Subject: Sorting station for our automation workshop

Hello,

I run the automation workshop at a vocational school. We need one belt sorting station on a cart for lessons in pneumatics and PLC control. It is a single machine, with no repeat order planned.

Pupils load a stock of round parts. The station sets them on the belt one at a time and sorts them by colour and material with air-driven movements. Three kinds must come back to the side where the pupil stands; everything else runs off the end. The class, always supervised, should see every movement.

Our parts are 50 mm across, 20 mm high and up to 0.3 kg, in steel, aluminium, and dark and light plastic. We want to load at least 20, have ten on the belt at once, and collect at least five of each sorted kind. The belt should run no faster than 0.25 m/s, with a slower setting.

The storage bay is 1,600 mm long, 700 mm deep and 1,050 mm high, and hanging leads count. Two of us lift the station over a step, so 60 kg is the limit. The room is dry and heated. A hand pressing down with 150 N on anything that reaches out must neither bend it for good nor tip the cart.

Each place has 230 V through an ordinary IEC appliance cord, and air at 6 bar in a 6 mm hose. An emergency stop must cut both the belt drive and the air, to EN 60204-1. Mains terminals must sit behind covers that need a tool. The station should carry its own leads for linking to its neighbours. Pupils will rearrange and repair it with hand tools.

We can spend about €12,000. I understand you are a general machine builder with welding, grinding, sheet work, machining and printing in house, and suppliers for castings, mouldings, plating, gears and catalogue automation parts.

Regards,
Head of workshop

The designer's answer:

**What the parts and the bay ask for**

Twenty steel parts weigh 6 kg, and ten on the belt weigh 3 kg. Sorting takes little force: at a friction of 0.4 the loaded belt needs 30 N × 0.4 = 12 N. The hard cases are the 700 mm depth and the 150 N hand, because feeder, pushers and buttons all reach out from a small cart.

**Bringing parts back to the pupil within 700 mm**

| Choice | Taken | Alternative, and why it loses |
|---|---|---|
| Return path | Pushers in front; chutes run back under the belt | Pushers behind and chutes sloping forward: with the button box's leads in front, 333 + 360 = 693 mm takes almost the whole bay, and the first pusher's plate meets the motor |
| Store | Upright tube | Turntable: 20 parts at 52 mm pitch need a 331 mm pitch circle and an indexing drive |
| Belt drive | Worm gearmotor lying along the belt | In-line motor across it: 50 + 97 + 172 mm plus a 60 mm gearbox reaches 379 mm back; with about 360 mm in front, some 740 mm |
| Frame | Slotted aluminium profile | Welded tube: needs a jig and paint for one cart, and fixes every station for good |

The price aim decides the frame as well: sawn stock and catalogue brackets need no tooling.

**A short cart under a long line**

The deck is 680 × 490 × 6 mm on four 100 mm castors, the right pair braked. It passes the base rails by 40 mm at each end, and the castors stand outside them. Four uprights clamp the 100 mm wide conveyor between them. The rollers are 920 mm apart, so the line overhangs both ends. Pushers, guides and chutes sit on hammer nuts in 10 mm slots, and pupils can slide them.

**One part from under the stack**

The tube's top is 477 mm over the slide plate: 23 parts of 20 mm. The tunnel below is 21.5 mm high, so only the lowest part passes. That part rubs above and below: 2 × 0.4 × 70 N = 56 N. A 12 mm cylinder gives 68 N at 6 bar, too close. 16 mm would do with 121 N; I take 20 mm, with 188 N, to have more in hand for a part that sticks. A 90 mm stroke lays the part wholly on the belt, while two tails on the ram hold up the stack. The ram hangs on the rod by a T-slot, so the stack does not load the rod sideways.

The riser under the slide plate rests its arms on the drive cheeks. That sets the plate 1.5 mm over the belt and closes the roller's nip from both sides.

**Moving the belt**

A 90 W, 1,340 rpm motor through 20:1 turns the roller at 67 rpm. At the belt's mid-thickness, 27 mm from the axis, this is 0.19 m/s; the inverter halves it for the slow setting. The load needs 12 N × 0.026 m = 0.3 N m against 9 N m rated. The standard gearmotor is oversized, but a drum motor would cost more and hide the drive from the class.

An Oldham coupling rated at 18 N m takes the 16 N m peak and lets roller and gearbox each run in their own bearings. The roller's far 17 mm bearing passes over its 14 mm stub and the 16.5 mm shoulder behind it. The idler moves 9 mm back for lacing and 6 mm forward for tension.

**Off the belt and down**

The pushers use the feeder's 20 mm bore, so feet, throttles and spares are common. Pushing needs only a few newtons; the surplus is an open hazard named below. After 100 mm of stroke the jaw's hollow is 8 mm past the belt's far edge and the part's centre is 23 mm past the rail. A folded guide stops the part, and it drops.

The chute slopes 30 degrees: tan 30 = 0.58, against 0.4 to 0.5 for dry metal once it slides. Square to its floor, 58 mm stay free under the belt; a part's diagonal is 54 mm.

Each pusher has a sensor ahead of it: optical for dark parts, inductive for metal, then colour. The inductive one stands 2 mm over the part so that it also sees aluminium.

**Mains, air and the stop**

A screwed box holds inlet, breaker and contactor. Outside it, 230 V runs only in sheathed cords to the inverter's closed terminal room, on from there to the motor, and to the 24 V supply, whose terminals lie under a screwed hood. The emergency stop acts on a two-channel safety relay, which drops the contactor, the air dump valve and the valves' load supply.

Air goes through filter regulator and dump valve to a three-valve manifold and the feeder's own valve. Sensor leads run down into slotted ducts, and the air tubes to their valves. Two link leads hang in a coil on the feed table, and a third beside the button box.

**Pieces for a single machine**

| Pieces | Material | Process and what it asks |
|---|---|---|
| Frame bars, conveyor rails | 6063-T6 profile | Sawn square; the rails drilled and tapped |
| Deck, tables, plates, bridges, brackets, stops | 5052-H32, 3 to 6 mm | Laser and bend; holes close to a bend are drilled afterwards |
| Chutes, guides, hangers, slide plate | Stainless 304, 1.5 mm | Laser and bend; bare surface takes sliding wear |
| Cheeks, blocks, riser, tube clamps | 6061-T6 | Milled; bearing seats bored |
| Drive bell | 6061-T6 | Turned; both centring fits to IT7 |
| Rollers, roller shell | Steel C45, zinc | Turned; rollers ground at the bearing seats, the drive roller also at its core |
| Jaws, ram | Acetal | Milled; slides dry, spares the parts |
| Magazine tube | Acrylic | Sawn; the stack stays visible |
| Terminal hood | ABS V0 | Printed; a mould for one is out of the question |

Cylinders, valves, sensors, controls, gearmotor, bearings, belt, castors and enclosures are bought.

**Building and mending it**

Deck, base rails and castors come first, then the electrics and air while the deck is open. Each upright takes its stop, 242.5 mm over its foot, before it stands. The conveyor is built on the bench, bracketed to the near uprights and closed in by the far pair. Chutes, drive, button box, pushers and feeder follow. The laced belt is changed in place. The filter bowl hangs through the deck and is drained from below.

**Check against the brief**

The model that follows still lacks the pushers' regulators and a cover over the feeder's rod; they must be in it before it is released.

- One machine: met; no piece needs tooling.
- Length 1,600 mm: met, about 1,430 with the hanging leads.
- Depth 700 mm: met, about 630 with the leads at the button box, or 675 with a castor's brake pedal turned to the back.
- Height 1,050 mm: met, 950.
- Mass 60 kg: the pieces add up to about 50 kg, and the regulators and the feeder's cover come on top; to be weighed.
- Store of 20: met, 23. Ten on the belt: met; they take 10 × 50 = 500 mm of the 897 mm from ram to idler.
- Five per return: met; six in single file stay clear of the drop.
- Three kinds back to the pupil: three chutes are provided. That the sensors tell the kinds apart isn't shown; all four kinds of part must be tried before release.
- Movements in view: met if the feeder's cover is clear; belt, jaws and the pushers' rods run open, and the ram shows at both ends of its 80 mm block.
- Belt speed 0.25 m/s: met, 0.19 m/s and half of that, with the inverter locked to 50 Hz at most.
- 150 N hand, bending: the pusher plate sees 150 N × 279 mm over 56.8 × 6 mm at its screw holes, 123 MPa against a yield of about 190. The inductive sensor's bridge sees 96 MPa beside its hole. A castor turned outward bears half of 490 + 150 N, 51 mm past the base rail: 320 N × 51 mm on about 100 × 6 mm of deck, 27 MPa. The feeder beam puts 150 N × 387 mm = 58 N m on one corner bracket. The panel beam's single bracket sees 150 N × 371 mm = 56 N m, and 38 N m of twist from the button box's front edge. Both brackets, the twist in the conveyor rails under a pusher plate, the drive cheek under a hand on the motor and the chutes' ears are to be tested.
- 150 N hand, tipping: at the feed table's end it acts 406 mm outside the worst wheel position. With the castors inside the base rails it would be 486 mm, and I estimate that a full magazine would then let the cart tip at 166 N, too close. They stand 80 mm further out at each end: (166 N × 486 mm + 490 N × 80 mm) / 406 mm = 295 N; to be tested. The button box's outer edge lies 390 mm outside the wheels and is to be tested too. A pupil who leans can pass 295 N, so nobody should lean on either end.
- Stop and covers: provided; the stop circuit is to be tested to EN 60204-1.
- 230 V cord, 6 bar, link leads: met by a C14 inlet, a push-in elbow for the 6 mm hose and three leads.
- Rearranging with hand tools: met, though some pusher-plate and bell screws need a long straight bit, and the rollers' bearings a puller.
- €12,000: not costed; bought units and workshop hours must be added up first. Stock profile, catalogue units and untooled sheet serve it.

Trade-offs, and what stays open:

- Belt and pushers run open so that the class can see them. A jaw closes to about 10 mm from the guide with 188 N, so supervision is essential. A harmless pinch is missed as yet. Locked regulators between the pushers and their valves must bring the air down to 2 bar: 188 N × 2 / 6 = 63 N, below the 75 N that EN ISO 14120 allows a powered guard; the pinch is to be measured. They belong in both tubes of a pusher, as its returning rod nut closes to 4 mm from the cylinder's nose. Their place and their tubes have to be worked out, since only about 30 mm are free between the foremost valve and the second chute, and they must let the air flow back when a pusher reverses. A cover would not do, because a hand comes up the chutes: openings over 40 mm must lie 850 mm from the jaws (ISO 13857), more than the bay is deep. The feeder's rod does need one: its nut returns to 10 mm from the nose with about 159 N.
- Two leads cross the belt in an arch about 55 mm over it.
- The conveyor hangs on the friction of four brackets and must be propped while they are tightened. It could drop when pupils loosen a bracket, so a stop in each upright's slot, under the rail or, at the drive end, under the cheek, catches it. The stop is a 5 mm plate and ends 5 mm beside the belt. Its M6 screw, tightened to 8 N m, holds about 8 / (0.2 × 0.006) × 0.15 = 1,000 N by friction, twice the whole station's weight; it must stay tight while a bracket is loose.
- A part with a friction near 0.6 may stop in the chute until the next one nudges it; dry metal can reach that from rest. If the school's parts stop in a trial, the chute needs a slicker lining.
- Parts must be put into the tube flat, or a single one can wedge. Single drops are to be tried; if they wedge, the tube's bore must change.

design.py (build123d, millimetres) builds the pieces and their assembly, and ends with product, the parts list, where each made piece names the folder of its shop programs. Part 1 of 5:

FILE: design.py
"""Mobile belt sorting station: a stack magazine feeds a belt, three air cylinders push parts into three chutes."""

import math
from collections import defaultdict
from contextlib import contextmanager

from build123d import *


# x runs along the belt from the motor end, y away from the operator; the origin is on the floor under the cart's middle.

# ---- Threads and holes
CLEAR = {3: 3.4, 4: 4.5, 5: 5.5, 6: 6.6, 8: 9, 10: 11}  # ISO 273 medium
PITCH = {3: 0.5, 4: 0.7, 5: 0.8, 6: 1, 8: 1.25, 10: 1.5}
G18, G18_PITCH, G18_DEEP = 9.73, 0.907, 6  # pipe thread G1/8, ISO 228
LEAD_IN, TIGHT = 0.4, 0.04  # chamfer of a fit, and the interference of plugs
SINK_D = 6.8  # countersink for ISO 10642 M3

# ---- Frame profile with a 10 mm slot
PROFILE, PROFILE_R = 50, 3
PROFILE_CORE, VOID, VOID_AT = 12, 10, 17.5
SLOT, LIP = 10, 4.5
SLOT_ROOM, SLOT_SIDE, SLOT_FLOOR, SLOT_DEEP = 20, 9, 12, 14
END_CAP = 4
BRACKET_LEG, BRACKET_W, BRACKET_T, BRACKET_RIB = 48, 44, 6, 4
BRACKET_HOLE, BRACKET_FAR = PROFILE / 2, 26  # its two screws from the corner; the second to go in passes the first one's head
HEAVY_WASHER = (8.4, 21, 4)  # DIN 7349 M8, which spans the bracket's slot

# ---- Cart
CART_W, CART_D, DECK_L, DECK_T = 600, 490, 680, 6  # the deck passes the base rails, to carry the castors outside them
CASTOR_D, CASTOR_W, CASTOR_H, CASTOR_TRAIL = 100, 62, 119, 35
CASTOR_WHEEL_W, CASTOR_TYRE = 20, 9
CASTOR_X, CASTOR_Y = 316, 208
DECK_TOP = CASTOR_H + DECK_T
BASE_X = (CART_W - PROFILE) / 2
BASE_L = CART_D - 2 * END_CAP
BASE_TOP = DECK_TOP + PROFILE
BASE_SCREWS = (-200, 0, 200)
UPRIGHT_L = 290
CATCH_W, CATCH_H, CATCH_T, CATCH_SCREW = 30, 32, 5, 20  # the conveyor's stops, which end 5 beside the belt

# ---- Conveyor
CONVEYOR_W, AXIS_Z = 100, 440
SIDE = CONVEYOR_W / 2
UPRIGHT_Y = SIDE + PROFILE / 2
DRIVE_X, IDLER_X = -350, 570
ROLLER_D, CROWN, CROWN_L = 52, 0.3, 24  # each end tapers by CROWN a side
BELT_W, BELT_T = 80, 2  # it runs open; the cheeks, the riser and the idler blocks close its nips to under 5
DRIVE_W, IDLER_W = BELT_W + 10, 96  # the rollers' faces
SHELL_BORE, SHELL_RIB_D, SHELL_RIB_W = 47, 45, 3  # the drive roller's shell overhangs its bearings; the core stops on its rib
CORE_D, CORE_W, CORE_LEAD = SHELL_BORE + 0.05, 74, 3  # s6 in H7, with a tapered lead-in
GROOVE_IN, GROOVE_OUT, GROOVE_DEEP = SHELL_BORE - 1, ROLLER_D + 2, 5  # where the shell's ends run in the cheeks
BELT_TOP = AXIS_Z + ROLLER_D / 2 + BELT_T
RAIL_W, RAIL_H, RAIL_R = 22.5, 45, 1.5
RAIL_FROM, RAIL_TO = -262, 528  # its ends lie behind the uprights and the button box
RAIL_CORE_IN, RAIL_CORE_UP, RAIL_TAP = 15, 16.5, 18  # M6 in the rail's end
SPACERS = (-200, 118, 436)
SPACER_L, SPACER_W, SPACER_TAP, SPACER_R = 25, CONVEYOR_W - 2 * RAIL_W, 14, 2
BED_T, BED_FROM, BED_TO = 3, -332, 547
BED_SCREW_Y, BED_TAP = 15, 8
BEARING_BORE, BEARING_D, BEARING_W = 17, 30, 7  # sealed ball bearing 6903
BEARING_SPLIT, BEARING_LIP = 21.2, 26  # inner ring's outside, and the hole that clears it
SEAT_D, SHOULDER_D, END_PLAY = BEARING_BORE + 0.01, 20, 0.15  # seat k6
IDLER_BORE, IDLER_BEARING_W, IDLER_RACE = 10, 14, 24  # self-aligning ball bearing 2200-2RS, as large outside as the 6903, and its spherical race
IDLER_SEAT_D, IDLER_SHOULDER_D = IDLER_BORE + 0.01, 14  # seat k6
RELIEF_W, RELIEF_DEEP = 2, 0.2  # where the grinding wheel runs out of a seat
CENTRE_DEEP, CENTRE_ANGLE = 3.4, 60  # the centre holes between which a roller is ground
HOUSING_PLAY = 0.4  # each roller floats by 1.1, so that no stack of lengths pinches its bearings
HOUSING_DEEP, IDLER_HOUSING_DEEP = BEARING_W + HOUSING_PLAY, IDLER_BEARING_W + HOUSING_PLAY
CHEEK_T, CHEEK_NOSE, CHEEK_FOOT = 9, 25, 10  # the nose stays inside the belt's wrap
CHEEK_TAIL = RAIL_FROM - DRIVE_X
BELL_SCREW = 13.5  # M4 on a square about the roller's axis
IDLER_BLOCK_T, IDLER_BLOCK_H, IDLER_BLOCK_TAIL, IDLER_BLOCK_HOLES = 16, 44, 76, (-69, -53)
IDLER_BACK = 9  # so far the idler goes back, to lace the belt slack; forward it goes 6
FILLER_BACK, FILLER_R, FILLER_DEEP = IDLER_X - IDLER_BACK - RAIL_TO, ROLLER_D / 2 + 3, 12  # the idler block's lug, which follows the roller
SLOT_KEY_W, SLOT_KEY_H = SLOT - 0.1, 1.8  # the tongue that guides a block in the rail's slot
TAKE_UP_L, TAKE_UP_T, TAKE_UP_GAP, TAKE_UP_DOWN, TAKE_UP_OUT = 12, 16, 14, 11, 10
TAKE_UP_X = IDLER_X - IDLER_BLOCK_TAIL - TAKE_UP_GAP - TAKE_UP_L / 2

# ---- Gearmotor: worm gearbox size 030 with an IEC 56 B14 motor
GEARBOX_Y, GEARBOX_HALF, GEARBOX_FACE, GEARBOX_HUB = 176, 40, 29, 31.5
GEARBOX_BELOW, WORM_DROP, GEARBOX_FLANGE, RATIO = 57, 30, 55, 20
GEARBOX_SPIGOT, GEARBOX_BOLTS, GEARBOX_SHAFT = 55, 65, 14  # spigot h8, four M6, shaft h6
WORM_D, WHEEL_D, HUB_D = 17, 42, 25
MOTOR_D, MOTOR_L, MOTOR_FLANGE, MOTOR_SPIGOT, MOTOR_SHAFT = 110, 172, 80, 50, 9
MOTOR_FINS, MOTOR_FIN_FROM, MOTOR_FIN_TO = 28, 32, 120
STATOR_D, AIR_GAP_D, STACK_FROM, STACK_TO = 80, 46, 45, 100
MOTOR_BOX, MOTOR_BOX_AT, MOTOR_BOX_TOP = 72, 72, 90
BELL_L = GEARBOX_Y - GEARBOX_FACE - SIDE
BELL_D, BELL_BORE, BELL_FLANGE, BELL_FLANGE_T = 53, 48, 80, 8
BELL_FLOOR, BELL_SPIGOT, BELL_RECESS, BELL_HOLE = 8, 1.5, 3, 23  # the hole clears the bearing's inner ring, which floats up to the spigot's end
COUPLING_Y, COUPLING_D, COUPLING_HUB, COUPLING_GAP = 105, 40, 25, 14  # Oldham coupling in the bell: its middle, and the gap between its hubs
TENON_W, TENON_H, DISC_T = 10, 5.5, 13
HUB_MIDDLE = (COUPLING_GAP + COUPLING_HUB) / 2  # from the coupling's middle
SHAFT_D, SHAFT_STEP, SHAFT_END = 16.5, COUPLING_Y - COUPLING_GAP / 2 - COUPLING_HUB, COUPLING_Y - COUPLING_GAP / 2 - 1
KEY_W, KEY_L, KEY_SUNK, KEY_Y = 5, 20, 3, (SHAFT_STEP + SHAFT_END) / 2  # DIN 6885 A
ACCESS_D = 8  # holes that a driver passes

# ---- Sorted parts, pushers, guides and chutes
PART_D, PART_H = 50, 20
STATIONS = (-110, 122, 388)
STROKE, FEED_STROKE = 100, 90  # of the pushers and of the feeder
CYLINDER_BORE, CYLINDER_TUBE, CYLINDER_CAP_D, CYLINDER_CAP_L = 20, 21.3, 27, 16  # ISO 6432
CYLINDER_DEAD, NOSE_D, NOSE_L, NOSE_NUT, NOSE_NUT_H = 60, 22, 20, 27, 8  # nose M22 x 1.5
ROD_SQUARE, ROD_OUT, ROD_THREAD, ROD_NUT_H = 7, 24, 20, 4  # rod end M8
THROTTLE_AXIS, THROTTLE_REACH, THROTTLE_TOP, TUBE_D = 11, 22, 23, 6
REED_IN, REED_L = 30, 24
FOOT_T, FOOT_H, FOOT_W, FOOT_L, FOOT_R = 3, 25, 54, 28, 18
FOOT_HOLE_X, FOOT_HOLE_Z, FOOT_SHOULDER = 20, 18, 12
JAW_GAP, JAW_H, JAW_R, JAW_WALL, JAW_REACH = 3, 24, PART_D / 2 + 1, 4, 16
JAW_BOSS, JAW_BOSS_W, JAW_FILLET = 18, 22, 6
PUSH_Z = BELT_TOP + JAW_GAP + JAW_H / 2
PUSH_Y = -98  # the cylinder's front shoulder
PLATE_W, PLATE_T, PLATE_R, PLATE_L, PLATE_DROP, PLATE_SCREW_X = 70, 6, 8, 282, 40, 20
PLATE_TOP = PUSH_Z - FOOT_H
THIN, THIN_R, THIN_CORNER = 1.5, 1.5, 3  # stainless sheet, its inside bend radius, and its corners
GUIDE_MOUTH, GUIDE_BACK, GUIDE_DEEP, GUIDE_W = 88, 40, 65, 158
GUIDE_UP, GUIDE_DOWN, GUIDE_SCREW_X = 43, 12, 68  # from the rail's slot
CHUTE_W, CHUTE_L, CHUTE_WALL, CHUTE_SLOPE = 105, 417, 50, 30  # a dry part slides up to a friction of 0.57
CHUTE_Y, CHUTE_Z = -242, 180  # lower end, underside; 58 stay free under the belt, more than a part's diagonal
CHUTE_LUG, CHUTE_TOP, EAR_UP, EAR_DOWN, CORNER_GAP = 38, 16, 14, 14, 3.5
CHUTE_END_LEAN, CHUTE_END_GAP, CHUTE_END_TAB, CHUTE_END_HOLES = 10, 2.5, 24, ((14, 16), (14, 38))  # it leans over the floor, so that no part climbs it
HANGER_UP, HANGER_KNEE, HANGER_RIM, HANGER_HOOK = 11, 24, 10, 4.5
HANGER_WINDOW, HANGER_SHOULDER, HANGER_PLAY = 62, 80, 0.5  # over the chute's underside

# ---- Sensors
SHEET, SHEET_R = 3, 4  # aluminium sheet and its inside bend radius
BRIDGE_X = CART_W / 2 - PROFILE - BRACKET_FAR
BRIDGE_W, BRIDGE_T, BRIDGE_R, BRIDGE_UP, BRIDGE_DOWN, BRIDGE_REACH = 44, 5, 6.5, 75, 22, 36
SENSOR_GAPS = {12: 5, 18: 5, 30: 2}  # thread: its face over a part; the inductive one stands close, to see aluminium and brass too
SENSORS = {12: (1, 52, 17, 4), 18: (1, 58, 24, 4), 30: (1.5, 62, 36, 5)}  # thread: pitch, length, nut across flats, nut height

# ---- Feeder and magazine
FEED_BEAM_L, FEED_BEAM_TOP = 380, 450
POST_L = 496
MAGAZINE_X = -390
TABLE_T, TABLE_FROM, TABLE_TO, TABLE_BACK, TABLE_NOTCH, TABLE_SCREWS = 5, -690, -381, 90, -47, (-655, -570, -485)
TABLE_TOP = FEED_BEAM_TOP + TABLE_T
FEED_Z = TABLE_TOP + FOOT_H
FEED_X = -511  # the cylinder's front shoulder
RISER_H, RISER_FROM, RISER_TO, RISER_SCREWS = 14.5, -80, 8, (-65, -15)  # from the magazine's axis
ARM_W, ARM_UP, ARM_R, ARM_HEEL, ARM_TO = 3.5, 12, 6, 18, DRIVE_X - MAGAZINE_X  # the riser's arms
ARM_SEAT = AXIS_Z + RAIL_H / 2 - TABLE_TOP  # where they lie on the drive cheeks
SLIDE_TOP = TABLE_TOP + RISER_H + THIN
SLIDE_TO, TONGUE_W = 40, 24
BLOCK_L, BLOCK_W, BLOCK_H, BLOCK_R, BLOCK_BEVEL = 80, 86, 36, 4, 35
BLOCK_SCREWS = [(x, y) for x in (-30, 0) for y in (-37, 37)]
MAGAZINE_D, MAGAZINE_L = 60, 450
MAGAZINE_BORE, FUNNEL = PART_D + 2, 1.5  # stock tube 60 x 4; the block's bore begins with a funnel, so that no part lands on its edge
TUNNEL_W, TUNNEL_H, SOCKET_D, SOCKET_DEEP = 53, 21.5, 61, 9
RAM_W, RAM_H, RAM_R, RAM_FORK, RAM_FORK_R = 52, 19, 3, 34, 7
RAM_FACE, FINGER = -MAGAZINE_BORE / 2 - 1, 25  # its face from the magazine's axis, and the gap behind its tails (ISO 13854)
LINK_AT, LINK_NUT = 34, 24  # where the coupling nut begins on the rod, and its length
LINK_NECK, LINK_NECK_L, LINK_HEAD, LINK_HEAD_L, LINK_THREAD = 10, 10, 16, 7, 13  # shoulder screw ISO 7379
LINK_SIDE_PLAY, LINK_END_PLAY, LINK_POCKET, LINK_POCKET_R = 1, 0.4, 24, 3.5  # the ram's T-slot
RAM_X = FEED_X + LINK_AT + LINK_NUT  # the coupling nut's end
RAM_L, RAM_TAIL = MAGAZINE_X + RAM_FACE - RAM_X, RAM_X - FEED_X - FOOT_T - FINGER
TONGUE_TO = RAM_FACE + FEED_STROKE - 1
CLAMPS = (590, 785)
CLAMP_W, CLAMP_T, CLAMP_CAP, CLAMP_SCREW_X = 88, 20, 38, 38
CLAMP_BORE, LINER_T = MAGAZINE_D + 4, 3  # the halves close on each other, and squeeze a sponge liner by a third
CLAMP_TAP, CLAMP_SEAT, CLAMP_COUNTERBORE = 14, 5, 12
EMPTY_TURN, EMPTY_RISE, EMPTY_UP, EMPTY_GAP = 45, 30, 12, 24
EMPTY_W, EMPTY_REACH, EMPTY_RIM, EMPTY_ASIDE = 36, 22, 14, 9  # its bracket

# ---- Button box
PANEL_BEAM_L, PANEL_BEAM_TOP = 330, 412  # 60 stay free over the third chute's floor
BOX, BOX_DEEP, BOX_LID, BOX_WALL, BOX_R, BOX_SCREW = 200, 80, 18, 3, 8, 82
BOX_AT, BOX_TILT = (571, -256, 506), 45  # the middle of its face
BOX_BOLT, BOX_ENTRY_Z, GLAND_X, PLUG_X, STRIP_Y = 45, -48, 30, -52, -68
MOUNT_W, MOUNT_T, MOUNT_R, MOUNT_SHELF, MOUNT_END, MOUNT_DOWN, MOUNT_SCREW_X = 120, 5, 6.5, 78, 62, 20, 40
BUTTON_PITCH, BUTTON_HOLE, BUTTON_BEZEL, BUTTON_LENS, BUTTON_TRAVEL = 44, 22.5, 27, 22, 2
BUTTONS = {"Reset": (0.5, 1), "Start": (-1.5, 0), "Stop": (-0.5, 0), "Slow": (0.5, 0), "Fast": (1.5, 0), "Fault": (0, -1)}
LENSES = {"Reset": "Blue", "Start": "Green", "Stop": "Red", "Slow": "White", "Fast": "White", "Fault": "Red"}
LOOSE_PLUGS = (((572, -316, 222), (-3, 0.6, 2.6)), ((-524, -52, 250), (-1, -0.6, 0.2)), ((-526, -66, 312), (-1, -0.3, 0.1)))  # face, and the way to the lead
STOP_AT, STOP_D, STOP_DISC, STOP_TRAVEL = (-0.5, 1), 30, 42, 4

# ---- Gear on the deck: x, y of each unit's middle
DIN_L, DIN_W, DIN_H, DIN_HAT, DIN_SCREW_IN = 160, 35, 7.5, 27, 20  # mounting rail EN 60715
DIN_TOP = DECK_TOP + DIN_H
DIN_RAILS = ((-138, -155), (-30, 55), (166, 55))
DUCT_W, DUCT_H, DUCT_WALL, DUCT_SLOT, DUCT_PITCH, DUCT_SCREW_IN = 25, 40, 1.5, 4.5, 10, 25
SHORT_DUCT, LONG_DUCT = 170, 340
SHORT_DUCTS = ((-130, -227), (135, -227), (-30, -35), (-150, -85))
LONG_DUCT_AT = (70, 60)
SUPPLY_DUCT_AT = (-130, 14)  # a short duct, turned, that brings 24 V from the supply to the front rail
ON_RAIL = {  # rail, x; the open rails carry nothing over 24 V, and the fuse stands beside the first chute
    "Earth terminal-1": (0, -214), "Power terminals-1": (0, -200), "Earth terminal-2": (0, -186), "Fuse terminal-1": (0, -178), "Earth terminal-3": (0, -62),
    "Earth terminal-4": (1, -63), "Signal terminals-1": (1, -21), "Safety relay-1": (1, 33),
    "Controller-1": (2, 128), "Input module-1": (2, 186), "Output module-1": (2, 222),  # side by side, on their backplane
}
TERMINAL, SIGNAL_WAYS, ENTRY_D, ENTRY_DEEP = 5.2, 14, 4.2, 6
RELAY_W, RELAY_FACE, RELAY_TOP = 22.5, 50, 100
PLC_CPU_W, PLC_MODULE_W, PLC_TOP = 80, 36, 62
TERMINAL_TIERS, PLC_TIERS = ((50, 40, 16), (12, 42)), ((80, 42, 35.5), (62, 52, 26.5), (44, PLC_TOP))
RAIL_GEAR = {  # width, ways, and tiers from the lowest up as (length, height, from the middle to its two rows of wire entries)
    "Earth terminal": (TERMINAL, 1, TERMINAL_TIERS), "Power terminals": (4 * TERMINAL, 4, TERMINAL_TIERS), "Fuse terminal": (6.2, 1, ((58, 40, 16), (24, 50))),
    "Signal terminals": (SIGNAL_WAYS * TERMINAL, SIGNAL_WAYS, ((90, 20, 40.5), (72, 32, 31.5), (54, 44, 22.5))),
    "Breaker": (36, 2, ((85, 44, 33), (45, 66))), "Contactor": (45, 4, ((66, 32, 28.5), (50, 44, 20.5), (32, 57))),
    "Safety relay": (RELAY_W, 4, ((86, 68, 38.5), (68, 80, 29.5), (RELAY_FACE, RELAY_TOP))),
    "Controller": (PLC_CPU_W, 11, PLC_TIERS), "Input module": (PLC_MODULE_W, 5, PLC_TIERS), "Output module": (PLC_MODULE_W, 5, PLC_TIERS),
}
SUPPLY_AT, SUPPLY_SIZE, SUPPLY_HOLES, SUPPLY_STEP = (-32, 179), (159, 97, 30), (117, 77), 17
INVERTER_AT, INVERTER_SIZE, INVERTER_LUG = (-196, 60), (73, 150, 125), 83
HOOD_OUT, HOOD_LAP, HOOD_H, HOOD_WALL, HOOD_PLAY = 38, 3, 45, 2.4, 0.6  # over the supply's terminals: so far before them, and so far onto its case
HOOD_GLAND, HOOD_COLUMN, HOOD_SCREW_IN, HOOD_NOTCH = (-19, 11), 10, 7, (5, 16)
EARTH_TAGS = (((-228, -122), -90), ((135, 110), 180))  # screw and turn, for the front rail and for the mains box
SERVICE_X, SERVICE_Y, SERVICE_Z, SERVICE_BODY = -3, -130, 210, 42  # filter regulator and dump valve, side by side
SERVICE_W, SERVICE_H, SERVICE_FOOT, SERVICE_HOLE = 90, 105, 34, 22  # their bracket
DRAIN_AT, DRAIN_D = (SERVICE_X - SERVICE_BODY / 2, SERVICE_Y - SERVICE_BODY / 2), 44  # the filter bowl is drained and taken off through the deck
SWITCH_AT, SWITCH_SIZE, SWITCH_LUG = (-3, -226), (70, 28, 36), 21
MANIFOLD_AT, MANIFOLD_SIZE, VALVE_PITCH, MANIFOLD_HOLE = (140, -150), (60, 100, 25), 40, 57
VALVE_SIZE, VALVE_PORT, VALVE_ELBOWS = (60, 18, 27), 10, (135, 45, 45)  # their tubes leave flat, under the second chute
FEED_VALVE_Z, FEED_VALVE_D, FEED_VALVE_H, FEED_VALVE_TIES = 285, 25, 100, (18, 52)
TIE_W, TIE_T = 4.8, 1.3
TIE_MOUNTS = (-510, -360)
UPRIGHT_TIE_Z = 280
FEED_TUBE_TIES = (-530, -440)

# ---- Mains box: it stands on edge behind the controller, with its lid to the back; places in it count from the middle of the lid
MAINS_AT, MAINS_W, MAINS_H = (155, 240), 130, 180
MAINS_POST, MAINS_SCREW_IN, MAINS_BOLTS = 14, 8, [(x, z) for x in (-36, 36) for z in (-65, -35)]
MAINS_RAIL_L, MAINS_RAIL_Y, MAINS_BOSS, MAINS_TAP = 120, -22, 7, 8
MAINS_GEAR = {"Earth terminal-5": -57, "Breaker-1": -36, "Contactor-1": 4.5, "Power terminals-2": 37.5, "Earth terminal-6": 51, "Earth terminal-7": 56.5}
MAINS_ENTRY_Z, INLET_Y, CORDS_Y, GROMMET_Y = -50, 46, {"supply": 28, "inverter": 58}, -63
INLET_FLANGE, INLET_CUT, INLET_DEEP, INLET_SCREW, INLET_TAB = (50, 51.5, 3), (27.5, 47.5), 24, 20, 8  # IEC 60320 C14 with switch and fuse
GLAND_HOLE, GROMMET_HOLE, GROMMET_BORE, GROMMET_D, GROMMET_RIM, GROMMET_LIP = 20.2, 20, 15, 25, 2, 0.7

# ---- Clips and mounts of the button box's leads
HEAVY, TRUNK = 8, 6  # diameters: a cord or a lead of 15 cores, and a lead of 6 to 14 thin cores
CLIP_W, CLIP_T, CLIP_REACH, CLIP_END, CLIP_GRIP = 10, 1.2, 8, 5, 0.2  # nylon P-clip; its screw stands CLIP_REACH beside the lead
PLATE_CLIP, GUIDE_CLIP = (27, -178), (54, 34)  # x from the station, and y on a pusher plate or the height over the slot on a far guide
DECK_CLIPS = ((195, 146), (115, 146))
ARCH_TOP = BELT_TOP + 62
LEAD_MOUNT_X, BUNDLE_MOUNT_Z, BUNDLE_D = 465, 300, 17

X, Y, Z = Vector(1, 0, 0), Vector(0, 1, 0), Vector(0, 0, 1)
ON_BASE = (Align.CENTER, Align.CENTER, Align.MIN)
CUT = Mode.SUBTRACT


# ======== Features that many pieces share


def facing(at, way, x=None):
    """A place at a point, with its z along way."""
    return Plane(origin=at, z_dir=way, x_dir=x).location


def block(x0, x1, y0, y1, z0, z1, mode=Mode.ADD):
    with Locations(((x0 + x1) / 2, (y0 + y1) / 2, (z0 + z1) / 2)):
        Box(abs(x1 - x0), abs(y1 - y0), abs(z1 - z0), mode=mode)


def boss(d, at, way, length, mode=Mode.ADD):
    with Locations(facing(at, way)):
        Cylinder(d / 2, length, align=ON_BASE, mode=mode)


def hole(d, at, way, depth):
    boss(d, at, way, depth, CUT)


def fitting_bore(d, at, way, depth, lead_in=LEAD_IN):
    """A bore that something fits into, with its lead-in."""
    hole(d, at, way, depth)
    with Locations(facing(at, way)):
        Cone(d / 2 + lead_in, d / 2, lead_in, align=ON_BASE, mode=CUT)


def tap_depth(thread, deep):
    """The drill goes three pitches past a blind thread."""
    return deep + 3 * PITCH[thread]


def tapped(thread, at, way, deep):
    hole(thread, at, way, deep)
    hole(thread - PITCH[thread], at, way, tap_depth(thread, deep))


def hexagon(flats, at, way, height, mode=Mode.ADD):
    with BuildSketch(Plane(origin=at, z_dir=way)) as flat:
        RegularPolygon(flats / 2, 6, major_radius=False)
    extrude(flat.sketch, amount=height, dir=way, mode=mode)


def outline(points, plane=Plane.XY):
    """A face through (u, v) or (u, v, corner radius)."""
    face = Face(Wire.make_polygon([p[:2] for p in points]))
    for u, v, radius in (p for p in points if len(p) > 2):
        face = face.fillet_2d(radius, [face.vertices().sort_by_distance((u, v, 0))[0]])
    return plane * face


def turned(points, mode=Mode.ADD):
    """A half section of (radius, z), turned about z."""
    revolve(outline(points, Plane.XZ), Axis.Z, mode=mode)


def folded(line, thickness, radius, plane):
    """The section of a bent sheet that lies to the left of a line."""
    points = [Vector(*p) for p in line]
    ways = [(b - a).normalized() for a, b in zip(points, points[1:])]
    near, far = [], []
    for point, before, after in zip(points, [ways[0], *ways], [*ways, ways[-1]]):
        other = point + Z.cross(before + after) * (thickness / (1 + before.dot(after)))
        turn = before.cross(after).Z
        radii = [(radius + thickness,), (radius,)][:: 1 if turn > 0 else -1] if abs(turn) > 1e-6 else [(), ()]
        near.append((point.X, point.Y, *radii[0]))
        far.append((other.X, other.Y, *radii[1]))
    return outline(near + far[::-1], plane)


def square_of(half):
    return [(a * half, b * half) for a in (-1, 1) for b in (-1, 1)]


# ======== Frame


def slot_points(face):
    """The T-slot in a face that lies at y = face."""
    half = [(SLOT / 2, 0), (SLOT / 2, LIP), (SLOT_ROOM / 2, LIP), (SLOT_ROOM / 2, SLOT_SIDE), (SLOT_FLOOR / 2, SLOT_DEEP)]
    return [(u, face - deep) for u, deep in half] + [(-u, face - deep) for u, deep in half[::-1]]


def profile_section():
    with BuildSketch() as section:
        RectangleRounded(PROFILE, PROFILE, PROFILE_R)
        with PolarLocations(0, 4):
            Polygon(*slot_points(PROFILE / 2), align=None, mode=CUT)
        with Locations(*square_of(VOID_AT)):
            Rectangle(VOID, VOID, mode=CUT)
        Circle(PROFILE_CORE / 2, mode=CUT)
    return section.sketch


def profile(length):
    with BuildPart() as bar:
        extrude(profile_section(), amount=length)
    return bar.part


def make_base_rail():
    return profile(BASE_L)


def make_upright():
    return profile(UPRIGHT_L)


def make_conveyor_stop():
    """Catches the conveyor when a bracket is loose. Its top lies under the rail or the drive cheek, and its screw stays below the belt."""
    with BuildPart() as stop:
        with BuildSketch():
            RectangleRounded(CATCH_W, CATCH_H, PROFILE_R, align=(Align.CENTER, Align.MAX))
        extrude(amount=CATCH_T)
        hole(CLEAR[6], (0, -CATCH_SCREW, 0), Z, CATCH_T)
    return stop.part


def make_feeder_beam():
    return profile(FEED_BEAM_L)


def make_panel_beam():
    return profile(PANEL_BEAM_L)


def make_post():
    return profile(POST_L)


CASTORS = [(a * CASTOR_X, b * CASTOR_Y) for b in (-1, 1) for a in (-1, 1)]
BASE_HOLES = [(a * BASE_X, y) for a in (-1, 1) for y in BASE_SCREWS]
SUPPLY_SCREWS = [(SUPPLY_AT[0] + a * SUPPLY_HOLES[0] / 2, SUPPLY_AT[1] + b * SUPPLY_HOLES[1] / 2) for a, b in square_of(1)]
DIN_SCREWS = [(x + a * (DIN_L / 2 - DIN_SCREW_IN), y) for x, y in DIN_RAILS for a in (-1, 1)]
DUCT_SCREWS = [(x + a * (SHORT_DUCT / 2 - DUCT_SCREW_IN), y) for x, y in SHORT_DUCTS for a in (-1, 1)]
DUCT_SCREWS += [(x, y + a * (length / 2 - DUCT_SCREW_IN)) for (x, y), length in ((LONG_DUCT_AT, LONG_DUCT), (SUPPLY_DUCT_AT, SHORT_DUCT)) for a in (-1, 1)]
LUG_SCREWS = [(INVERTER_AT[0], INVERTER_AT[1] + a * INVERTER_LUG) for a in (-1, 1)]
LUG_SCREWS += [(SWITCH_AT[0] + a * SWITCH_LUG, SWITCH_AT[1] + SWITCH_SIZE[1] / 2 + 7) for a in (-1, 1)]
LUG_SCREWS += [(MANIFOLD_AT[0], MANIFOLD_AT[1] + a * MANIFOLD_HOLE) for a in (-1, 1)]
SERVICE_SCREWS = [(SERVICE_X + a * SERVICE_HOLE, SERVICE_Y + SERVICE_HOLE) for a in (-1, 1)]
HOOD_AT, HOOD_W = (SUPPLY_AT[0] - SUPPLY_SIZE[0] / 2, SUPPLY_AT[1]), SUPPLY_SIZE[1] + 2 * (HOOD_PLAY + HOOD_WALL)
HOOD_HOLES = [(HOOD_SCREW_IN - HOOD_OUT, a * (HOOD_W / 2 - HOOD_SCREW_IN)) for a in (-1, 1)]
HOOD_SCREWS = [(HOOD_AT[0] + x, HOOD_AT[1] + y) for x, y in HOOD_HOLES]
DECK_TAPS = [*DIN_SCREWS, *DUCT_SCREWS, *LUG_SCREWS, *SERVICE_SCREWS, *HOOD_SCREWS, *DECK_CLIPS, *[at for at, _ in EARTH_TAGS]]  # M4
MAINS_HOLES = [(MAINS_AT[0] + x, MAINS_AT[1] + z) for x, z in MAINS_BOLTS]


def make_deck():
    with BuildPart() as deck:
        with BuildSketch():
            RectangleRounded(DECK_L, CART_D, PROFILE_R)
            for d, places in ((CLEAR[10], CASTORS), (CLEAR[8], BASE_HOLES), (CLEAR[4], MAINS_HOLES), (CLEAR[3], SUPPLY_SCREWS), (4, DECK_TAPS), (DRAIN_D, [DRAIN_AT])):
                with Locations(*places):
                    Circle(d / 2, mode=CUT)
        extrude(amount=DECK_T)
    return deck.part


# ======== Conveyor


def rail_section():
    """The slotted face lies at y = 0, the rest behind it."""
    with BuildSketch() as section:
        RectangleRounded(RAIL_H, RAIL_W, RAIL_R, align=(Align.CENTER, Align.MAX))
        Polygon(*slot_points(0), align=None, mode=CUT)
        with Locations((-RAIL_CORE_UP, -RAIL_CORE_IN), (RAIL_CORE_UP, -RAIL_CORE_IN)):
            Circle((6 - PITCH[6]) / 2, mode=CUT)
    return section.sketch


def make_conveyor_rail():
    with BuildPart() as rail:
        extrude(rail_section(), amount=RAIL_TO - RAIL_FROM)
        for up in (-RAIL_CORE_UP, RAIL_CORE_UP):
            hole(6, (up, -RAIL_CORE_IN, 0), Z, RAIL_TAP)
        for x in SPACERS:
            hole(CLEAR[5], (0, 0, x - RAIL_FROM), -Y, RAIL_W)
    return rail.part


def make_rail_spacer():
    with BuildPart() as spacer:
        with BuildSketch():
            RectangleRounded(SPACER_L, SPACER_W, SPACER_R)
        extrude(amount=RAIL_H)
        for a in (-1, 1):
            tapped(5, (0, a * SPACER_W / 2, RAIL_H / 2), -a * Y, SPACER_TAP)
            tapped(3, (0, a * BED_SCREW_Y, RAIL_H), -Z, BED_TAP)
    return spacer.part


BED_HOLES = [(x, a * BED_SCREW_Y) for x in SPACERS for a in (-1, 1)]


def make_slider_bed():
    with BuildPart() as bed:
        block(BED_FROM, BED_TO, -SIDE, SIDE, 0, BED_T)
        with Locations(*[(x, y, BED_T) for x, y in BED_HOLES]):
            CounterSinkHole(CLEAR[3] / 2, SINK_D / 2, counter_sink_angle=90)
    return bed.part


def make_drive_cheek():
    """Holds a bearing of the drive roller; z runs inward from the outer face, and the foot is screwed to the rail's end.
    A hex key fits between foot and roller, so both cheeks come down with the roller when its bearings are due."""
    half = RAIL_H / 2
    with BuildPart() as cheek:
        with BuildSketch():
            Circle(CHEEK_NOSE)
            Rectangle(CHEEK_TAIL, RAIL_H, align=(Align.MIN, Align.CENTER))
            Rectangle(2 * CHEEK_TAIL, RAIL_H, mode=Mode.INTERSECT)
        extrude(amount=CHEEK_T)
        block(CHEEK_TAIL - CHEEK_FOOT, CHEEK_TAIL, -half, half, 0, RAIL_W)
        with BuildSketch(Plane.XY.offset(CHEEK_T)):
            Circle(GROOVE_OUT / 2)
            Circle(GROOVE_IN / 2, mode=CUT)
        extrude(amount=-GROOVE_DEEP, mode=CUT)
        fitting_bore(BEARING_D, (0, 0, CHEEK_T), -Z, HOUSING_DEEP)
        fitting_bore(BEARING_LIP, (0, 0, 0), Z, CHEEK_T)
        hole(ACCESS_D, (GEARBOX_BOLTS / 2, 0, 0), Z, CHEEK_T)  # in line with a screw of the gearbox
        for x, y in square_of(BELL_SCREW):
            hole(4, (x, y, 0), Z, CHEEK_T)
        for up in (-RAIL_CORE_UP, RAIL_CORE_UP):
            hole(CLEAR[6], (CHEEK_TAIL, up, RAIL_CORE_IN), -X, CHEEK_FOOT)
    return cheek.part


def slot_key(x0, x1):
    block(x0, x1, -SLOT_KEY_W / 2, SLOT_KEY_W / 2, -SLOT_KEY_H, 0)


def make_idler_block():
    """Slides on its tongue in the rail's slot, with z = 0 against the rail; past the rail's end its lug fills the nip wherever the idler is set."""
    half = IDLER_BLOCK_H / 2
    with BuildPart() as idler_block:
        block(-FILLER_BACK, 0, -half, half, -FILLER_DEEP, 0)
        hole(2 * FILLER_R, (0, 0, 0), -Z, FILLER_DEEP)
        with BuildSketch():
            Circle(half)
            Rectangle(IDLER_BLOCK_TAIL, IDLER_BLOCK_H, align=(Align.MAX, Align.CENTER))
            Circle(BEARING_LIP / 2, mode=CUT)
        extrude(amount=IDLER_BLOCK_T)
        slot_key(-IDLER_BLOCK_TAIL, RAIL_TO - IDLER_X)
        fitting_bore(BEARING_D, (0, 0, 0), Z, IDLER_HOUSING_DEEP)
        for x in IDLER_BLOCK_HOLES:
            hole(CLEAR[6], (x, 0, -SLOT_KEY_H), Z, SLOT_KEY_H + IDLER_BLOCK_T)
    return idler_block.part


def make_take_up_block():
    """Keyed in the slot like the idler block. Its bolt pushes below the belt's line of pull, so what play is left lifts the idler off the bed."""
    with BuildPart() as take_up:
        with BuildSketch():
            RectangleRounded(TAKE_UP_L, IDLER_BLOCK_H, SPACER_R)
        extrude(amount=TAKE_UP_T)
        slot_key(-TAKE_UP_L / 2, TAKE_UP_L / 2)
        hole(CLEAR[6], (0, 0, -SLOT_KEY_H), Z, SLOT_KEY_H + TAKE_UP_T)
        hole(6, (-TAKE_UP_L / 2, TAKE_UP_DOWN, TAKE_UP_OUT), X, TAKE_UP_L)
    return take_up.part


def crown(d, width, taper):
    """One end of a roller's face, from where it begins to taper: (radius, z)."""
    return [(d / 2, width / 2 - taper), (d / 2 - CROWN, width / 2 - 0.5), (d / 2 - CROWN - 0.5, width / 2)]


def roller_half(face, shoulder_d, seat_d, seat):
    """Half of a roller, from its face to where the bearing seat begins."""
    return [*face, (shoulder_d / 2, face[-1][1]), (shoulder_d / 2, seat - END_PLAY), (seat_d / 2, seat - END_PLAY)]


def cut_for_grinding(near, far):
    """At each end of a roller: a relief groove at the seat's shoulder, and a centre hole."""
    for a, half in ((-1, near), (1, far)):
        (r, z), end = half[5], half[-1][1]
        turned([(r, a * z), (r, a * (z + RELIEF_W)), (r - RELIEF_DEEP, a * (z + RELIEF_W)), (r - RELIEF_DEEP, a * z)], CUT)
        turned([(0, a * end), (CENTRE_DEEP * math.tan(math.radians(CENTRE_ANGLE / 2)), a * end), (0, a * (end - CENTRE_DEEP))], CUT)


def shaft_end(d, z):
    return [(d / 2, z - 0.5), (d / 2 - 0.5, z), (0, z)]


DRIVE_SEAT = SIDE - CHEEK_T
CORE_HALF = roller_half(crown(CORE_D, CORE_W, CORE_LEAD), SHOULDER_D, SEAT_D, DRIVE_SEAT)
STUB_D = GEARBOX_SHAFT - 0.02
DRIVE_NEAR = CORE_HALF + shaft_end(SEAT_D, DRIVE_SEAT + BEARING_W + 0.5)
DRIVE_FAR = CORE_HALF + [(SEAT_D / 2, SIDE - 1), (SHAFT_D / 2, SIDE), (SHAFT_D / 2, SHAFT_STEP), (STUB_D / 2, SHAFT_STEP)] + shaft_end(STUB_D, SHAFT_END)
IDLER_HALF = roller_half(crown(ROLLER_D, IDLER_W, CROWN_L), IDLER_SHOULDER_D, IDLER_SEAT_D, SIDE) + shaft_end(IDLER_SEAT_D, SIDE + IDLER_BEARING_W + 0.5)
SHELL_CROWN = crown(ROLLER_D, DRIVE_W, CROWN_L)


def make_drive_roller():
    with BuildPart() as roller:
        turned([(r, -z) for r, z in DRIVE_NEAR[::-1]] + DRIVE_FAR)
        cut_for_grinding(DRIVE_NEAR, DRIVE_FAR)
        with BuildSketch(Plane((GEARBOX_SHAFT / 2 - KEY_SUNK, 0, KEY_Y), Z, X)):
            SlotOverall(KEY_L, KEY_W)
        extrude(amount=KEY_W, mode=CUT)
    return roller.part


def make_drive_roller_shell():
    """The crowned face, 5 wider than the belt at each side."""
    with BuildPart() as shell:
        turned([(0, -DRIVE_W / 2), *[(r, -z) for r, z in SHELL_CROWN[::-1]], *SHELL_CROWN, (0, DRIVE_W / 2)])
        hole(SHELL_RIB_D, (0, 0, 0), -Z, DRIVE_W)
        fitting_bore(SHELL_BORE, (0, 0, DRIVE_W / 2), -Z, (DRIVE_W + CORE_W) / 2)
        fitting_bore(SHELL_BORE, (0, 0, -DRIVE_W / 2), Z, (DRIVE_W - CORE_W) / 2 - SHELL_RIB_W)
    return shell.part


def make_idler_roller():
    with BuildPart() as roller:
        turned([(r, -z) for r, z in IDLER_HALF[::-1]] + IDLER_HALF)
        cut_for_grinding(IDLER_HALF, IDLER_HALF)
    return roller.part


BELL_BOLTS = [(a * GEARBOX_BOLTS / 2, b * GEARBOX_BOLTS / 2) for a, b in ((1, 0), (0, 1), (-1, 0), (0, -1))]  # a driver passes the belt to each
BELL_WINDOWS = [COUPLING_Y + a * HUB_MIDDLE - SIDE for a in (-1, 1)]  # underneath, for the coupling's set screws
BELL_SPIGOT_D, BELL_RECESS_D = BEARING_LIP - 0.04, GEARBOX_SPIGOT + 0.04


def make_drive_bell():
    """Centres the gearbox on the far cheek, carries it, and shuts the coupling in."""
    with BuildPart() as bell:
        boss(BELL_D, (0, 0, 0), Z, BELL_L)
        boss(BELL_FLANGE, (0, 0, BELL_L), -Z, BELL_FLANGE_T)
        boss(BELL_SPIGOT_D, (0, 0, 0), -Z, BELL_SPIGOT)
        hole(BELL_HOLE, (0, 0, -BELL_SPIGOT), Z, BELL_L)
        hole(BELL_BORE, (0, 0, BELL_FLOOR), Z, BELL_L)
        fitting_bore(BELL_RECESS_D, (0, 0, BELL_L), -Z, BELL_RECESS)
        chamfer(bell.faces().sort_by(Axis.Z)[0].outer_wire().edges(), LEAD_IN)
        for x, y in square_of(BELL_SCREW):
            hole(CLEAR[4], (x, y, 0), Z, BELL_FLOOR)
        for x, y in BELL_BOLTS:
            hole(CLEAR[6], (x, y, BELL_L), -Z, BELL_FLANGE_T)
        for z in BELL_WINDOWS:
            hole(ACCESS_D, (0, 0, z), Y, BELL_D)
    return bell.part


# ======== Pushers, guides and chutes

ACROSS = Plane((0, 0, 0), Y, X)  # a section in y and z, to be drawn out along x
PLATE_LINE = [(0, PLATE_TOP - PLATE_DROP - AXIS_Z), (0, PLATE_TOP - AXIS_Z), (-PLATE_L, PLATE_TOP - AXIS_Z)]


def cylinder_back(stroke):
    """The rear shoulder, from the front one."""
    return -stroke - CYLINDER_DEAD


def foot_holes(stroke):
    """Across and along the cylinder, from its front shoulder."""
    return [(a * FOOT_HOLE_X, along) for along in (FOOT_HOLE_Z, cylinder_back(stroke) - FOOT_HOLE_Z) for a in (-1, 1)]


PLATE_HOLES = [(x, PUSH_Y + SIDE + THIN + along) for x, along in foot_holes(STROKE)]
PLATE_CLIP_HOLE = (PLATE_CLIP[0], PLATE_CLIP[1] + SIDE + THIN, PLATE_TOP - AXIS_Z)  # M4


def make_pusher_plate():
    """The origin lies on the chute hanger, in front of the near rail's slot."""
    with BuildPart() as plate:
        extrude(folded(PLATE_LINE, PLATE_T, PLATE_R, ACROSS), PLATE_W / 2, both=True)
        fillet(plate.edges().filter_by(Axis.Z).group_by(Axis.Y)[0], PROFILE_R)
        for a in (-1, 1):
            hole(CLEAR[6], (a * PLATE_SCREW_X, 0, 0), -Y, PLATE_T)
        for x, y in PLATE_HOLES:
            hole(CLEAR[5], (x, y, PLATE_TOP - AXIS_Z), -Z, PLATE_T)
        hole(4, PLATE_CLIP_HOLE, -Z, PLATE_T)
    return plate.part


FOOT_LINE = [(FOOT_R, 0), (-FOOT_H, 0), (-FOOT_H, FOOT_L)][::-1]
FOOT_EYE = [(FOOT_W / 2, -FOOT_SHOULDER), (FOOT_R - 5, FOOT_R, 8), (5 - FOOT_R, FOOT_R, 8), (-FOOT_W / 2, -FOOT_SHOULDER)]
FOOT_BORE = NOSE_D + 0.4


def make_cylinder_foot():
    """z is the cylinder's axis; the foot stands on y = -FOOT_H."""
    with BuildPart() as foot:
        extrude(folded(FOOT_LINE, FOOT_T, SHEET_R, ACROSS), FOOT_W / 2, both=True)
        extrude(outline([(FOOT_W / 2, -FOOT_H), *FOOT_EYE, (-FOOT_W / 2, -FOOT_H)]), FOOT_L, Z, mode=Mode.INTERSECT)
        hole(FOOT_BORE, (0, 0, 0), Z, FOOT_T)
        for a in (-1, 1):
            hole(CLEAR[5], (a * FOOT_HOLE_X, -FOOT_H, FOOT_HOLE_Z), Y, FOOT_T)
    return foot.part


def make_jaw():
    """A crescent round the part, on a boss for the piston rod; the rod's axis is y."""
    with BuildPart() as jaw:
        with BuildSketch() as plan:
            with Locations((0, JAW_BOSS + JAW_R)):
                Circle(JAW_R + JAW_WALL)
            Rectangle(JAW_BOSS_W, JAW_BOSS + JAW_R, align=(Align.CENTER, Align.MIN))
            with Locations((0, JAW_BOSS + JAW_R)):
                Circle(JAW_R, mode=CUT)
            Rectangle(4 * JAW_R, JAW_BOSS + JAW_REACH, align=(Align.CENTER, Align.MIN), mode=Mode.INTERSECT)
            fillet([v for v in plan.vertices() if abs(abs(v.X) - JAW_BOSS_W / 2) < 0.01 and v.Y > 1], JAW_FILLET)
            fillet(plan.vertices().group_by(Axis.Y)[0] + plan.vertices().group_by(Axis.Y)[-1], 1.2)
        extrude(amount=JAW_H / 2, both=True)
        hole(8, (0, 0, 0), Y, JAW_BOSS + 1)
        hole(4, (0, JAW_BOSS / 2, 0), Z, JAW_H / 2)  # a set screw keeps it level
    return jaw.part


GUIDE_LINE = [(-GUIDE_W / 2, 0), (-GUIDE_MOUTH / 2, 0), (-GUIDE_BACK / 2, GUIDE_DEEP), (GUIDE_BACK / 2, GUIDE_DEEP), (GUIDE_MOUTH / 2, 0), (GUIDE_W / 2, 0)]


def make_far_guide():
    """Stops the part that is pushed off the belt and lets it drop; the origin lies on the far rail's slot."""
    with BuildPart() as guide:
        extrude(folded(GUIDE_LINE, THIN, THIN_R, Plane.XY.offset(-GUIDE_DOWN)), GUIDE_DOWN + GUIDE_UP, Z)
        ends = guide.edges().filter_by(Axis.Y).group_by(Axis.X)
        fillet(ends[0] + ends[-1], THIN_CORNER)
        for a in (-1, 1):
            hole(CLEAR[6], (a * GUIDE_SCREW_X, 0, 0), Y, THIN)
        hole(CLEAR[4], (GUIDE_CLIP[0], 0, GUIDE_CLIP[1]), Y, THIN)
    return guide.part


TRAY = Pos(0, CHUTE_Y - SIDE, CHUTE_Z - AXIS_Z) * Rot(CHUTE_SLOPE, 0, 0)  # the sloping floor, from the far rail's slot
EAR_FOLD = THIN + THIN + THIN_R  # an ear lies on the guide's tab; here its bend meets the side wall


def on_tray(y, z):
    """A point of the side wall as (along the floor, above it)."""
    point = (TRAY.inverse() * Pos(0, y, z)).position
    return point.Y, point.Z


def under_lug(y):
    """Where the upright line at y meets the side wall's top edge."""
    along, above = on_tray(y, 0)
    return along - (above - CHUTE_WALL) * math.tan(math.radians(CHUTE_SLOPE)), CHUTE_WALL


LUG_BACK = EAR_FOLD + CHUTE_LUG
RELIEF = EAR_FOLD + THIN  # under the ear the lug stands back from the bend
CHUTE_BACK = (TRAY * Pos(0, CHUTE_L, 0)).position.Y  # the upper end's wall stands upright, just behind the guide
CHUTE_FOLD = THIN + THIN_R
CHUTE_SIDE = [(0, CHUTE_FOLD), (CHUTE_L - CORNER_GAP, CHUTE_FOLD), (CHUTE_L - CORNER_GAP, CHUTE_FOLD + 1), (*on_tray(CHUTE_BACK - CORNER_GAP, -CHUTE_TOP), THIN_CORNER),
              (*on_tray(LUG_BACK, -CHUTE_TOP), THIN_CORNER), (*on_tray(LUG_BACK, EAR_UP), THIN_CORNER), on_tray(EAR_FOLD, EAR_UP), on_tray(EAR_FOLD, -EAR_DOWN),
              on_tray(RELIEF, -EAR_DOWN), under_lug(RELIEF), ((CHUTE_WALL - CHUTE_FOLD - 1) * math.tan(math.radians(CHUTE_END_LEAN)), CHUTE_WALL, THIN_CORNER), (0, CHUTE_FOLD + 1)]
CHUTE_END = TRAY * Pos(0, -CHUTE_END_GAP, 0) * Rot(-CHUTE_END_LEAN, 0, 0)

def make_chute():
    """A tray that runs back under the belt; two ears share the guide's screws, and it lies in the hanger."""
    half, flat = CHUTE_W / 2, CHUTE_L - CORNER_GAP
    floor = [(0, 0), (CHUTE_L, 0), on_tray(CHUTE_BACK, -CHUTE_TOP)]
    sides = [(-half, CHUTE_FOLD + 1), (-half, 0), (half, 0), (half, CHUTE_FOLD + 1)]
    with BuildPart() as chute:
        extrude(TRAY * folded(floor, THIN, THIN_R, ACROSS), half - CORNER_GAP, both=True)
        fillet(chute.edges().filter_by(Axis.Y).group_by(Axis.Z)[-1], THIN_CORNER)
        extrude(TRAY * folded(sides, THIN, THIN_R, Plane.XZ.offset(-flat / 2)), flat / 2, both=True)
        for a in (-1, 1):
            extrude(TRAY * outline(CHUTE_SIDE, ACROSS.offset(a * half)), THIN, -a * X)
            ear = [(a * (half - THIN), RELIEF), (a * (half - THIN), THIN), (a * GUIDE_W / 2, THIN)][::a]
            extrude(folded(ear, THIN, THIN_R, Plane.XY), EAR_UP, both=True)
            hole(CLEAR[6], (a * GUIDE_SCREW_X, THIN, 0), Y, THIN)
        for y, z in CHUTE_END_HOLES:
            hole(CLEAR[4], (CHUTE_END * Pos(-half, y, z)).position, X, CHUTE_W)
    return chute.part


def make_chute_end():
    """Stops the parts; its tabs are screwed to the side walls once the chute is through its hanger."""
    half = CHUTE_W / 2
    with BuildPart() as end:
        extrude(folded([(half, CHUTE_END_TAB), (half, 0), (-half, 0), (-half, CHUTE_END_TAB)], THIN, THIN_R, Plane.XY), CHUTE_WALL, Z)
        fillet(end.edges().filter_by(Axis.X).group_by(Axis.Y)[-1], THIN_CORNER)
        for y, z in CHUTE_END_HOLES:
            hole(CLEAR[4], (-half - THIN, y, z), X, CHUTE_W + 2 * THIN)
    return end.part


HANGER_DOWN = -Z.rotate(Axis.X, CHUTE_SLOPE)  # square to the chute's floor
HANGER_REACH = on_tray(-CONVEYOR_W, -HANGER_KNEE)[1] + HANGER_RIM
HANGER_LINE = [tuple(HANGER_DOWN * HANGER_REACH - Z * HANGER_KNEE)[1:], (0, -HANGER_KNEE), (0, HANGER_UP)]


def mirrored(half):
    return half + [(-u, *rest) for u, *rest in half[::-1]]


def make_chute_hanger():
    """A frame under the near rail that carries the chute and hooks over its walls; the origin lies on the rail's slot."""
    inner, wall = CHUTE_W / 2 + HANGER_PLAY, CHUTE_WALL + HANGER_PLAY
    outer, section = inner + HANGER_RIM, Plane(Pos(0, CONVEYOR_W, 0) * TRAY * Plane.XZ.location)
    frame = [(outer, -HANGER_RIM, THIN_CORNER), (outer, HANGER_SHOULDER, THIN_CORNER), (PLATE_W / 2, HANGER_SHOULDER, 1), (PLATE_W / 2, CHUTE_L)]
    window = [(inner, 0, 1), (inner, wall), (inner - HANGER_HOOK, wall, 1), (inner - HANGER_HOOK, HANGER_WINDOW, THIN_CORNER)]
    with BuildPart() as hanger:
        extrude(folded(HANGER_LINE, THIN, THIN_R, ACROSS), outer, both=True)
        extrude(outline(mirrored(frame), section), CHUTE_L, both=True, mode=Mode.INTERSECT)
        extrude(outline(mirrored(window), section), CHUTE_L, both=True, mode=CUT)
        for a in (-1, 1):
            hole(CLEAR[6], (a * PLATE_SCREW_X, 0, 0), -Y, THIN)
    return hanger.part


# ======== Sensor brackets

BRIDGE_LINE = [(-BRIDGE_T, -BRIDGE_DOWN), (-BRIDGE_T, BRIDGE_UP), (SIDE + BRIDGE_REACH, BRIDGE_UP)][::-1]


def bridge(thread):
    """Holds a barrel sensor over the belt's middle; the origin lies on the near rail's slot."""
    with BuildPart() as part:
        extrude(folded(BRIDGE_LINE, BRIDGE_T, BRIDGE_R, ACROSS), BRIDGE_W / 2, both=True)
        fillet(part.edges().filter_by(Axis.Z).group_by(Axis.Y)[-1], PROFILE_R)
        hole(CLEAR[8], (0, 0, 0), -Y, BRIDGE_T)
        hole(thread + 0.5, (0, SIDE, BRIDGE_UP), -Z, BRIDGE_T)
    return part.part


def make_optical_bridge():
    return bridge(12)


def make_inductive_bridge():
    return bridge(30)


def make_colour_bridge():
    return bridge(18)


EMPTY_WAY = X.rotate(Axis.Y, -EMPTY_RISE).rotate(Axis.Z, -EMPTY_TURN)  # from the part to the sensor
EMPTY_FACE = Vector(MAGAZINE_X, 0, SLIDE_TOP + EMPTY_UP) + X.rotate(Axis.Z, -EMPTY_TURN) * PART_D / 2 + EMPTY_WAY * EMPTY_GAP
EMPTY_TAB = Y.rotate(Axis.Z, -X.get_angle(EMPTY_WAY))  # the way of the bracket's tab, from its bend
EMPTY_SEAT = EMPTY_FACE + EMPTY_WAY * EMPTY_REACH
EMPTY_HOLE = (EMPTY_SEAT.X - MAGAZINE_X - PROFILE / 2) / EMPTY_TAB.X
EMPTY_BRACKET = Location(Plane(EMPTY_SEAT, X, EMPTY_WAY.cross(X))) * Pos(-EMPTY_TAB * EMPTY_HOLE)
EMPTY_SCREW = Vector(0, (-UPRIGHT_Y - (EMPTY_BRACKET * Pos(0, 0, EMPTY_ASIDE)).position.Y) / Plane(EMPTY_BRACKET).y_dir.Y, EMPTY_ASIDE)  # on the post's slot
EMPTY_LINE = [tuple(EMPTY_TAB * (EMPTY_HOLE + EMPTY_RIM))[:2], (0, 0), (0, EMPTY_SCREW.Y - EMPTY_RIM)]


def make_magazine_sensor_bracket():
    """Aims a sensor at the lowest part; x = 0 lies on the post, and z is its bend."""
    with BuildPart() as bracket:
        extrude(folded(EMPTY_LINE, SHEET, SHEET_R, Plane.XY), EMPTY_W / 2, both=True)
        hole(CLEAR[6], EMPTY_SCREW, X, SHEET)
        hole(12.5, EMPTY_TAB * EMPTY_HOLE, EMPTY_TAB.cross(Z), SHEET)
    return bracket.part


# ======== Feeder and magazine

TABLE_FRONT, TABLE_STEP = -SIDE - PROFILE, MAGAZINE_X - PROFILE / 2 - 1
TABLE_OUTLINE = [(TABLE_FROM, TABLE_FRONT, 3), (TABLE_STEP, TABLE_FRONT, 3), (TABLE_STEP, TABLE_NOTCH, 3), (TABLE_TO, TABLE_NOTCH, 3), (TABLE_TO, TABLE_BACK, 3), (TABLE_FROM, TABLE_BACK, 3)]
FEED_HOLES = [(FEED_X + along, y) for y, along in foot_holes(FEED_STROKE)]
TABLE_HOLES = [(CLEAR[6], x, -UPRIGHT_Y) for x in TABLE_SCREWS] + [(CLEAR[5], x, y) for x, y in FEED_HOLES] + [(CLEAR[5], MAGAZINE_X + x, 0) for x in RISER_SCREWS]


def make_feed_table():
    with BuildPart() as table:
        extrude(outline(TABLE_OUTLINE), TABLE_T, Z)
        for d, x, y in TABLE_HOLES:
            hole(d, (x, y, 0), Z, TABLE_T)
    return table.part


RISER_HOLES = BLOCK_SCREWS + [(x, 0) for x in RISER_SCREWS]
ARM_IN = DRIVE_W / 2 + 1  # 6 beside the belt
RISER_HALF = [(RISER_FROM, -ARM_IN - ARM_W, 1), (ARM_TO, -ARM_IN - ARM_W, 1), (ARM_TO, -ARM_IN, 1), (RISER_TO, -ARM_IN, ARM_R)]


def both_sides(half):
    return half + [(x, -y, *rest) for x, y, *rest in half[::-1]]


def make_riser():
    """Its arms lie on the drive cheeks: they set the slide plate's height over the belt, take the fall of the stack, and shut the drive roller's nip from both sides."""
    with BuildPart() as riser:
        extrude(outline(both_sides(RISER_HALF)), RISER_H + ARM_UP, Z)
        block(RISER_FROM, ARM_TO, -ARM_IN, ARM_IN, RISER_H, RISER_H + ARM_UP, CUT)
        block(ARM_HEEL, ARM_TO, -SIDE, SIDE, 0, ARM_SEAT, CUT)
        for x, y in RISER_HOLES:
            hole(5, (x, y, 0), Z, RISER_H)
    return riser.part


SLIDE_HALF = [(RISER_FROM, -BLOCK_W / 2, BLOCK_R), (SLIDE_TO, -BLOCK_W / 2, BLOCK_R), (SLIDE_TO, -TONGUE_W / 2, BLOCK_R), (TONGUE_TO, -TONGUE_W / 2, BLOCK_R)]


def make_slide_plate():
    """The parts slide on it, over the drive roller and off its tongue onto the belt."""
    with BuildPart() as slide:
        extrude(outline(both_sides(SLIDE_HALF)), THIN, Z)
        for x, y in BLOCK_SCREWS:
            hole(CLEAR[5], (x, y, 0), Z, THIN)
    return slide.part


BLOCK_OUTLINE = [(-BLOCK_L / 2, -BLOCK_W / 2), (BLOCK_L / 2 - BLOCK_BEVEL, -BLOCK_W / 2), (BLOCK_L / 2, BLOCK_BEVEL - BLOCK_W / 2), (BLOCK_L / 2, BLOCK_W / 2), (-BLOCK_L / 2, BLOCK_W / 2)]


def make_magazine_block():
    """Carries the tube; its tunnel guides the ram and lets only the lowest part out, and its bevelled corner opens that part to the sensor."""
    with BuildPart() as magazine:
        extrude(outline([(x, y, BLOCK_R) for x, y in BLOCK_OUTLINE]), BLOCK_H, Z)
        for x, y in BLOCK_SCREWS:
            hole(CLEAR[5], (x, y, 0), Z, BLOCK_H)
        Box(BLOCK_L, TUNNEL_W, TUNNEL_H, align=ON_BASE, mode=CUT)
        fitting_bore(SOCKET_D, (0, 0, BLOCK_H), -Z, SOCKET_DEEP)
        fitting_bore(MAGAZINE_BORE, (0, 0, BLOCK_H - SOCKET_DEEP), -Z, BLOCK_H, FUNNEL)
    return magazine.part


RAM_AXIS, RAM_FLOAT = FEED_Z - SLIDE_TOP, TUNNEL_H - RAM_H
RAM_NECK, RAM_POCKET = (LINK_NECK + LINK_SIDE_PLAY) / 2, LINK_NECK_L + LINK_HEAD_L + LINK_END_PLAY
RAM_HALF = [(RAM_L, RAM_W / 2, RAM_R), (-RAM_TAIL, RAM_W / 2, RAM_R), (-RAM_TAIL, RAM_FORK / 2, RAM_R), (1, RAM_FORK / 2, RAM_FORK_R),
            (1, RAM_NECK, 1), (LINK_NECK_L, RAM_NECK, 0.5), (LINK_NECK_L, LINK_POCKET / 2, LINK_POCKET_R), (RAM_POCKET, LINK_POCKET / 2, LINK_POCKET_R)]


def make_ram():
    """Slides on the slide plate and hangs on the rod only by a T-slot, so the stack's weight passes the rod by. Its two tails stay under the stack's middle while it is out."""
    with BuildPart() as ram:
        extrude(outline(both_sides(RAM_HALF)), RAM_H, Z)
    return ram.part


def make_magazine_tube():
    with BuildPart() as tube:
        with BuildSketch():
            Circle(MAGAZINE_D / 2)
            Circle(MAGAZINE_BORE / 2, mode=CUT)
        extrude(amount=MAGAZINE_L)
    return tube.part
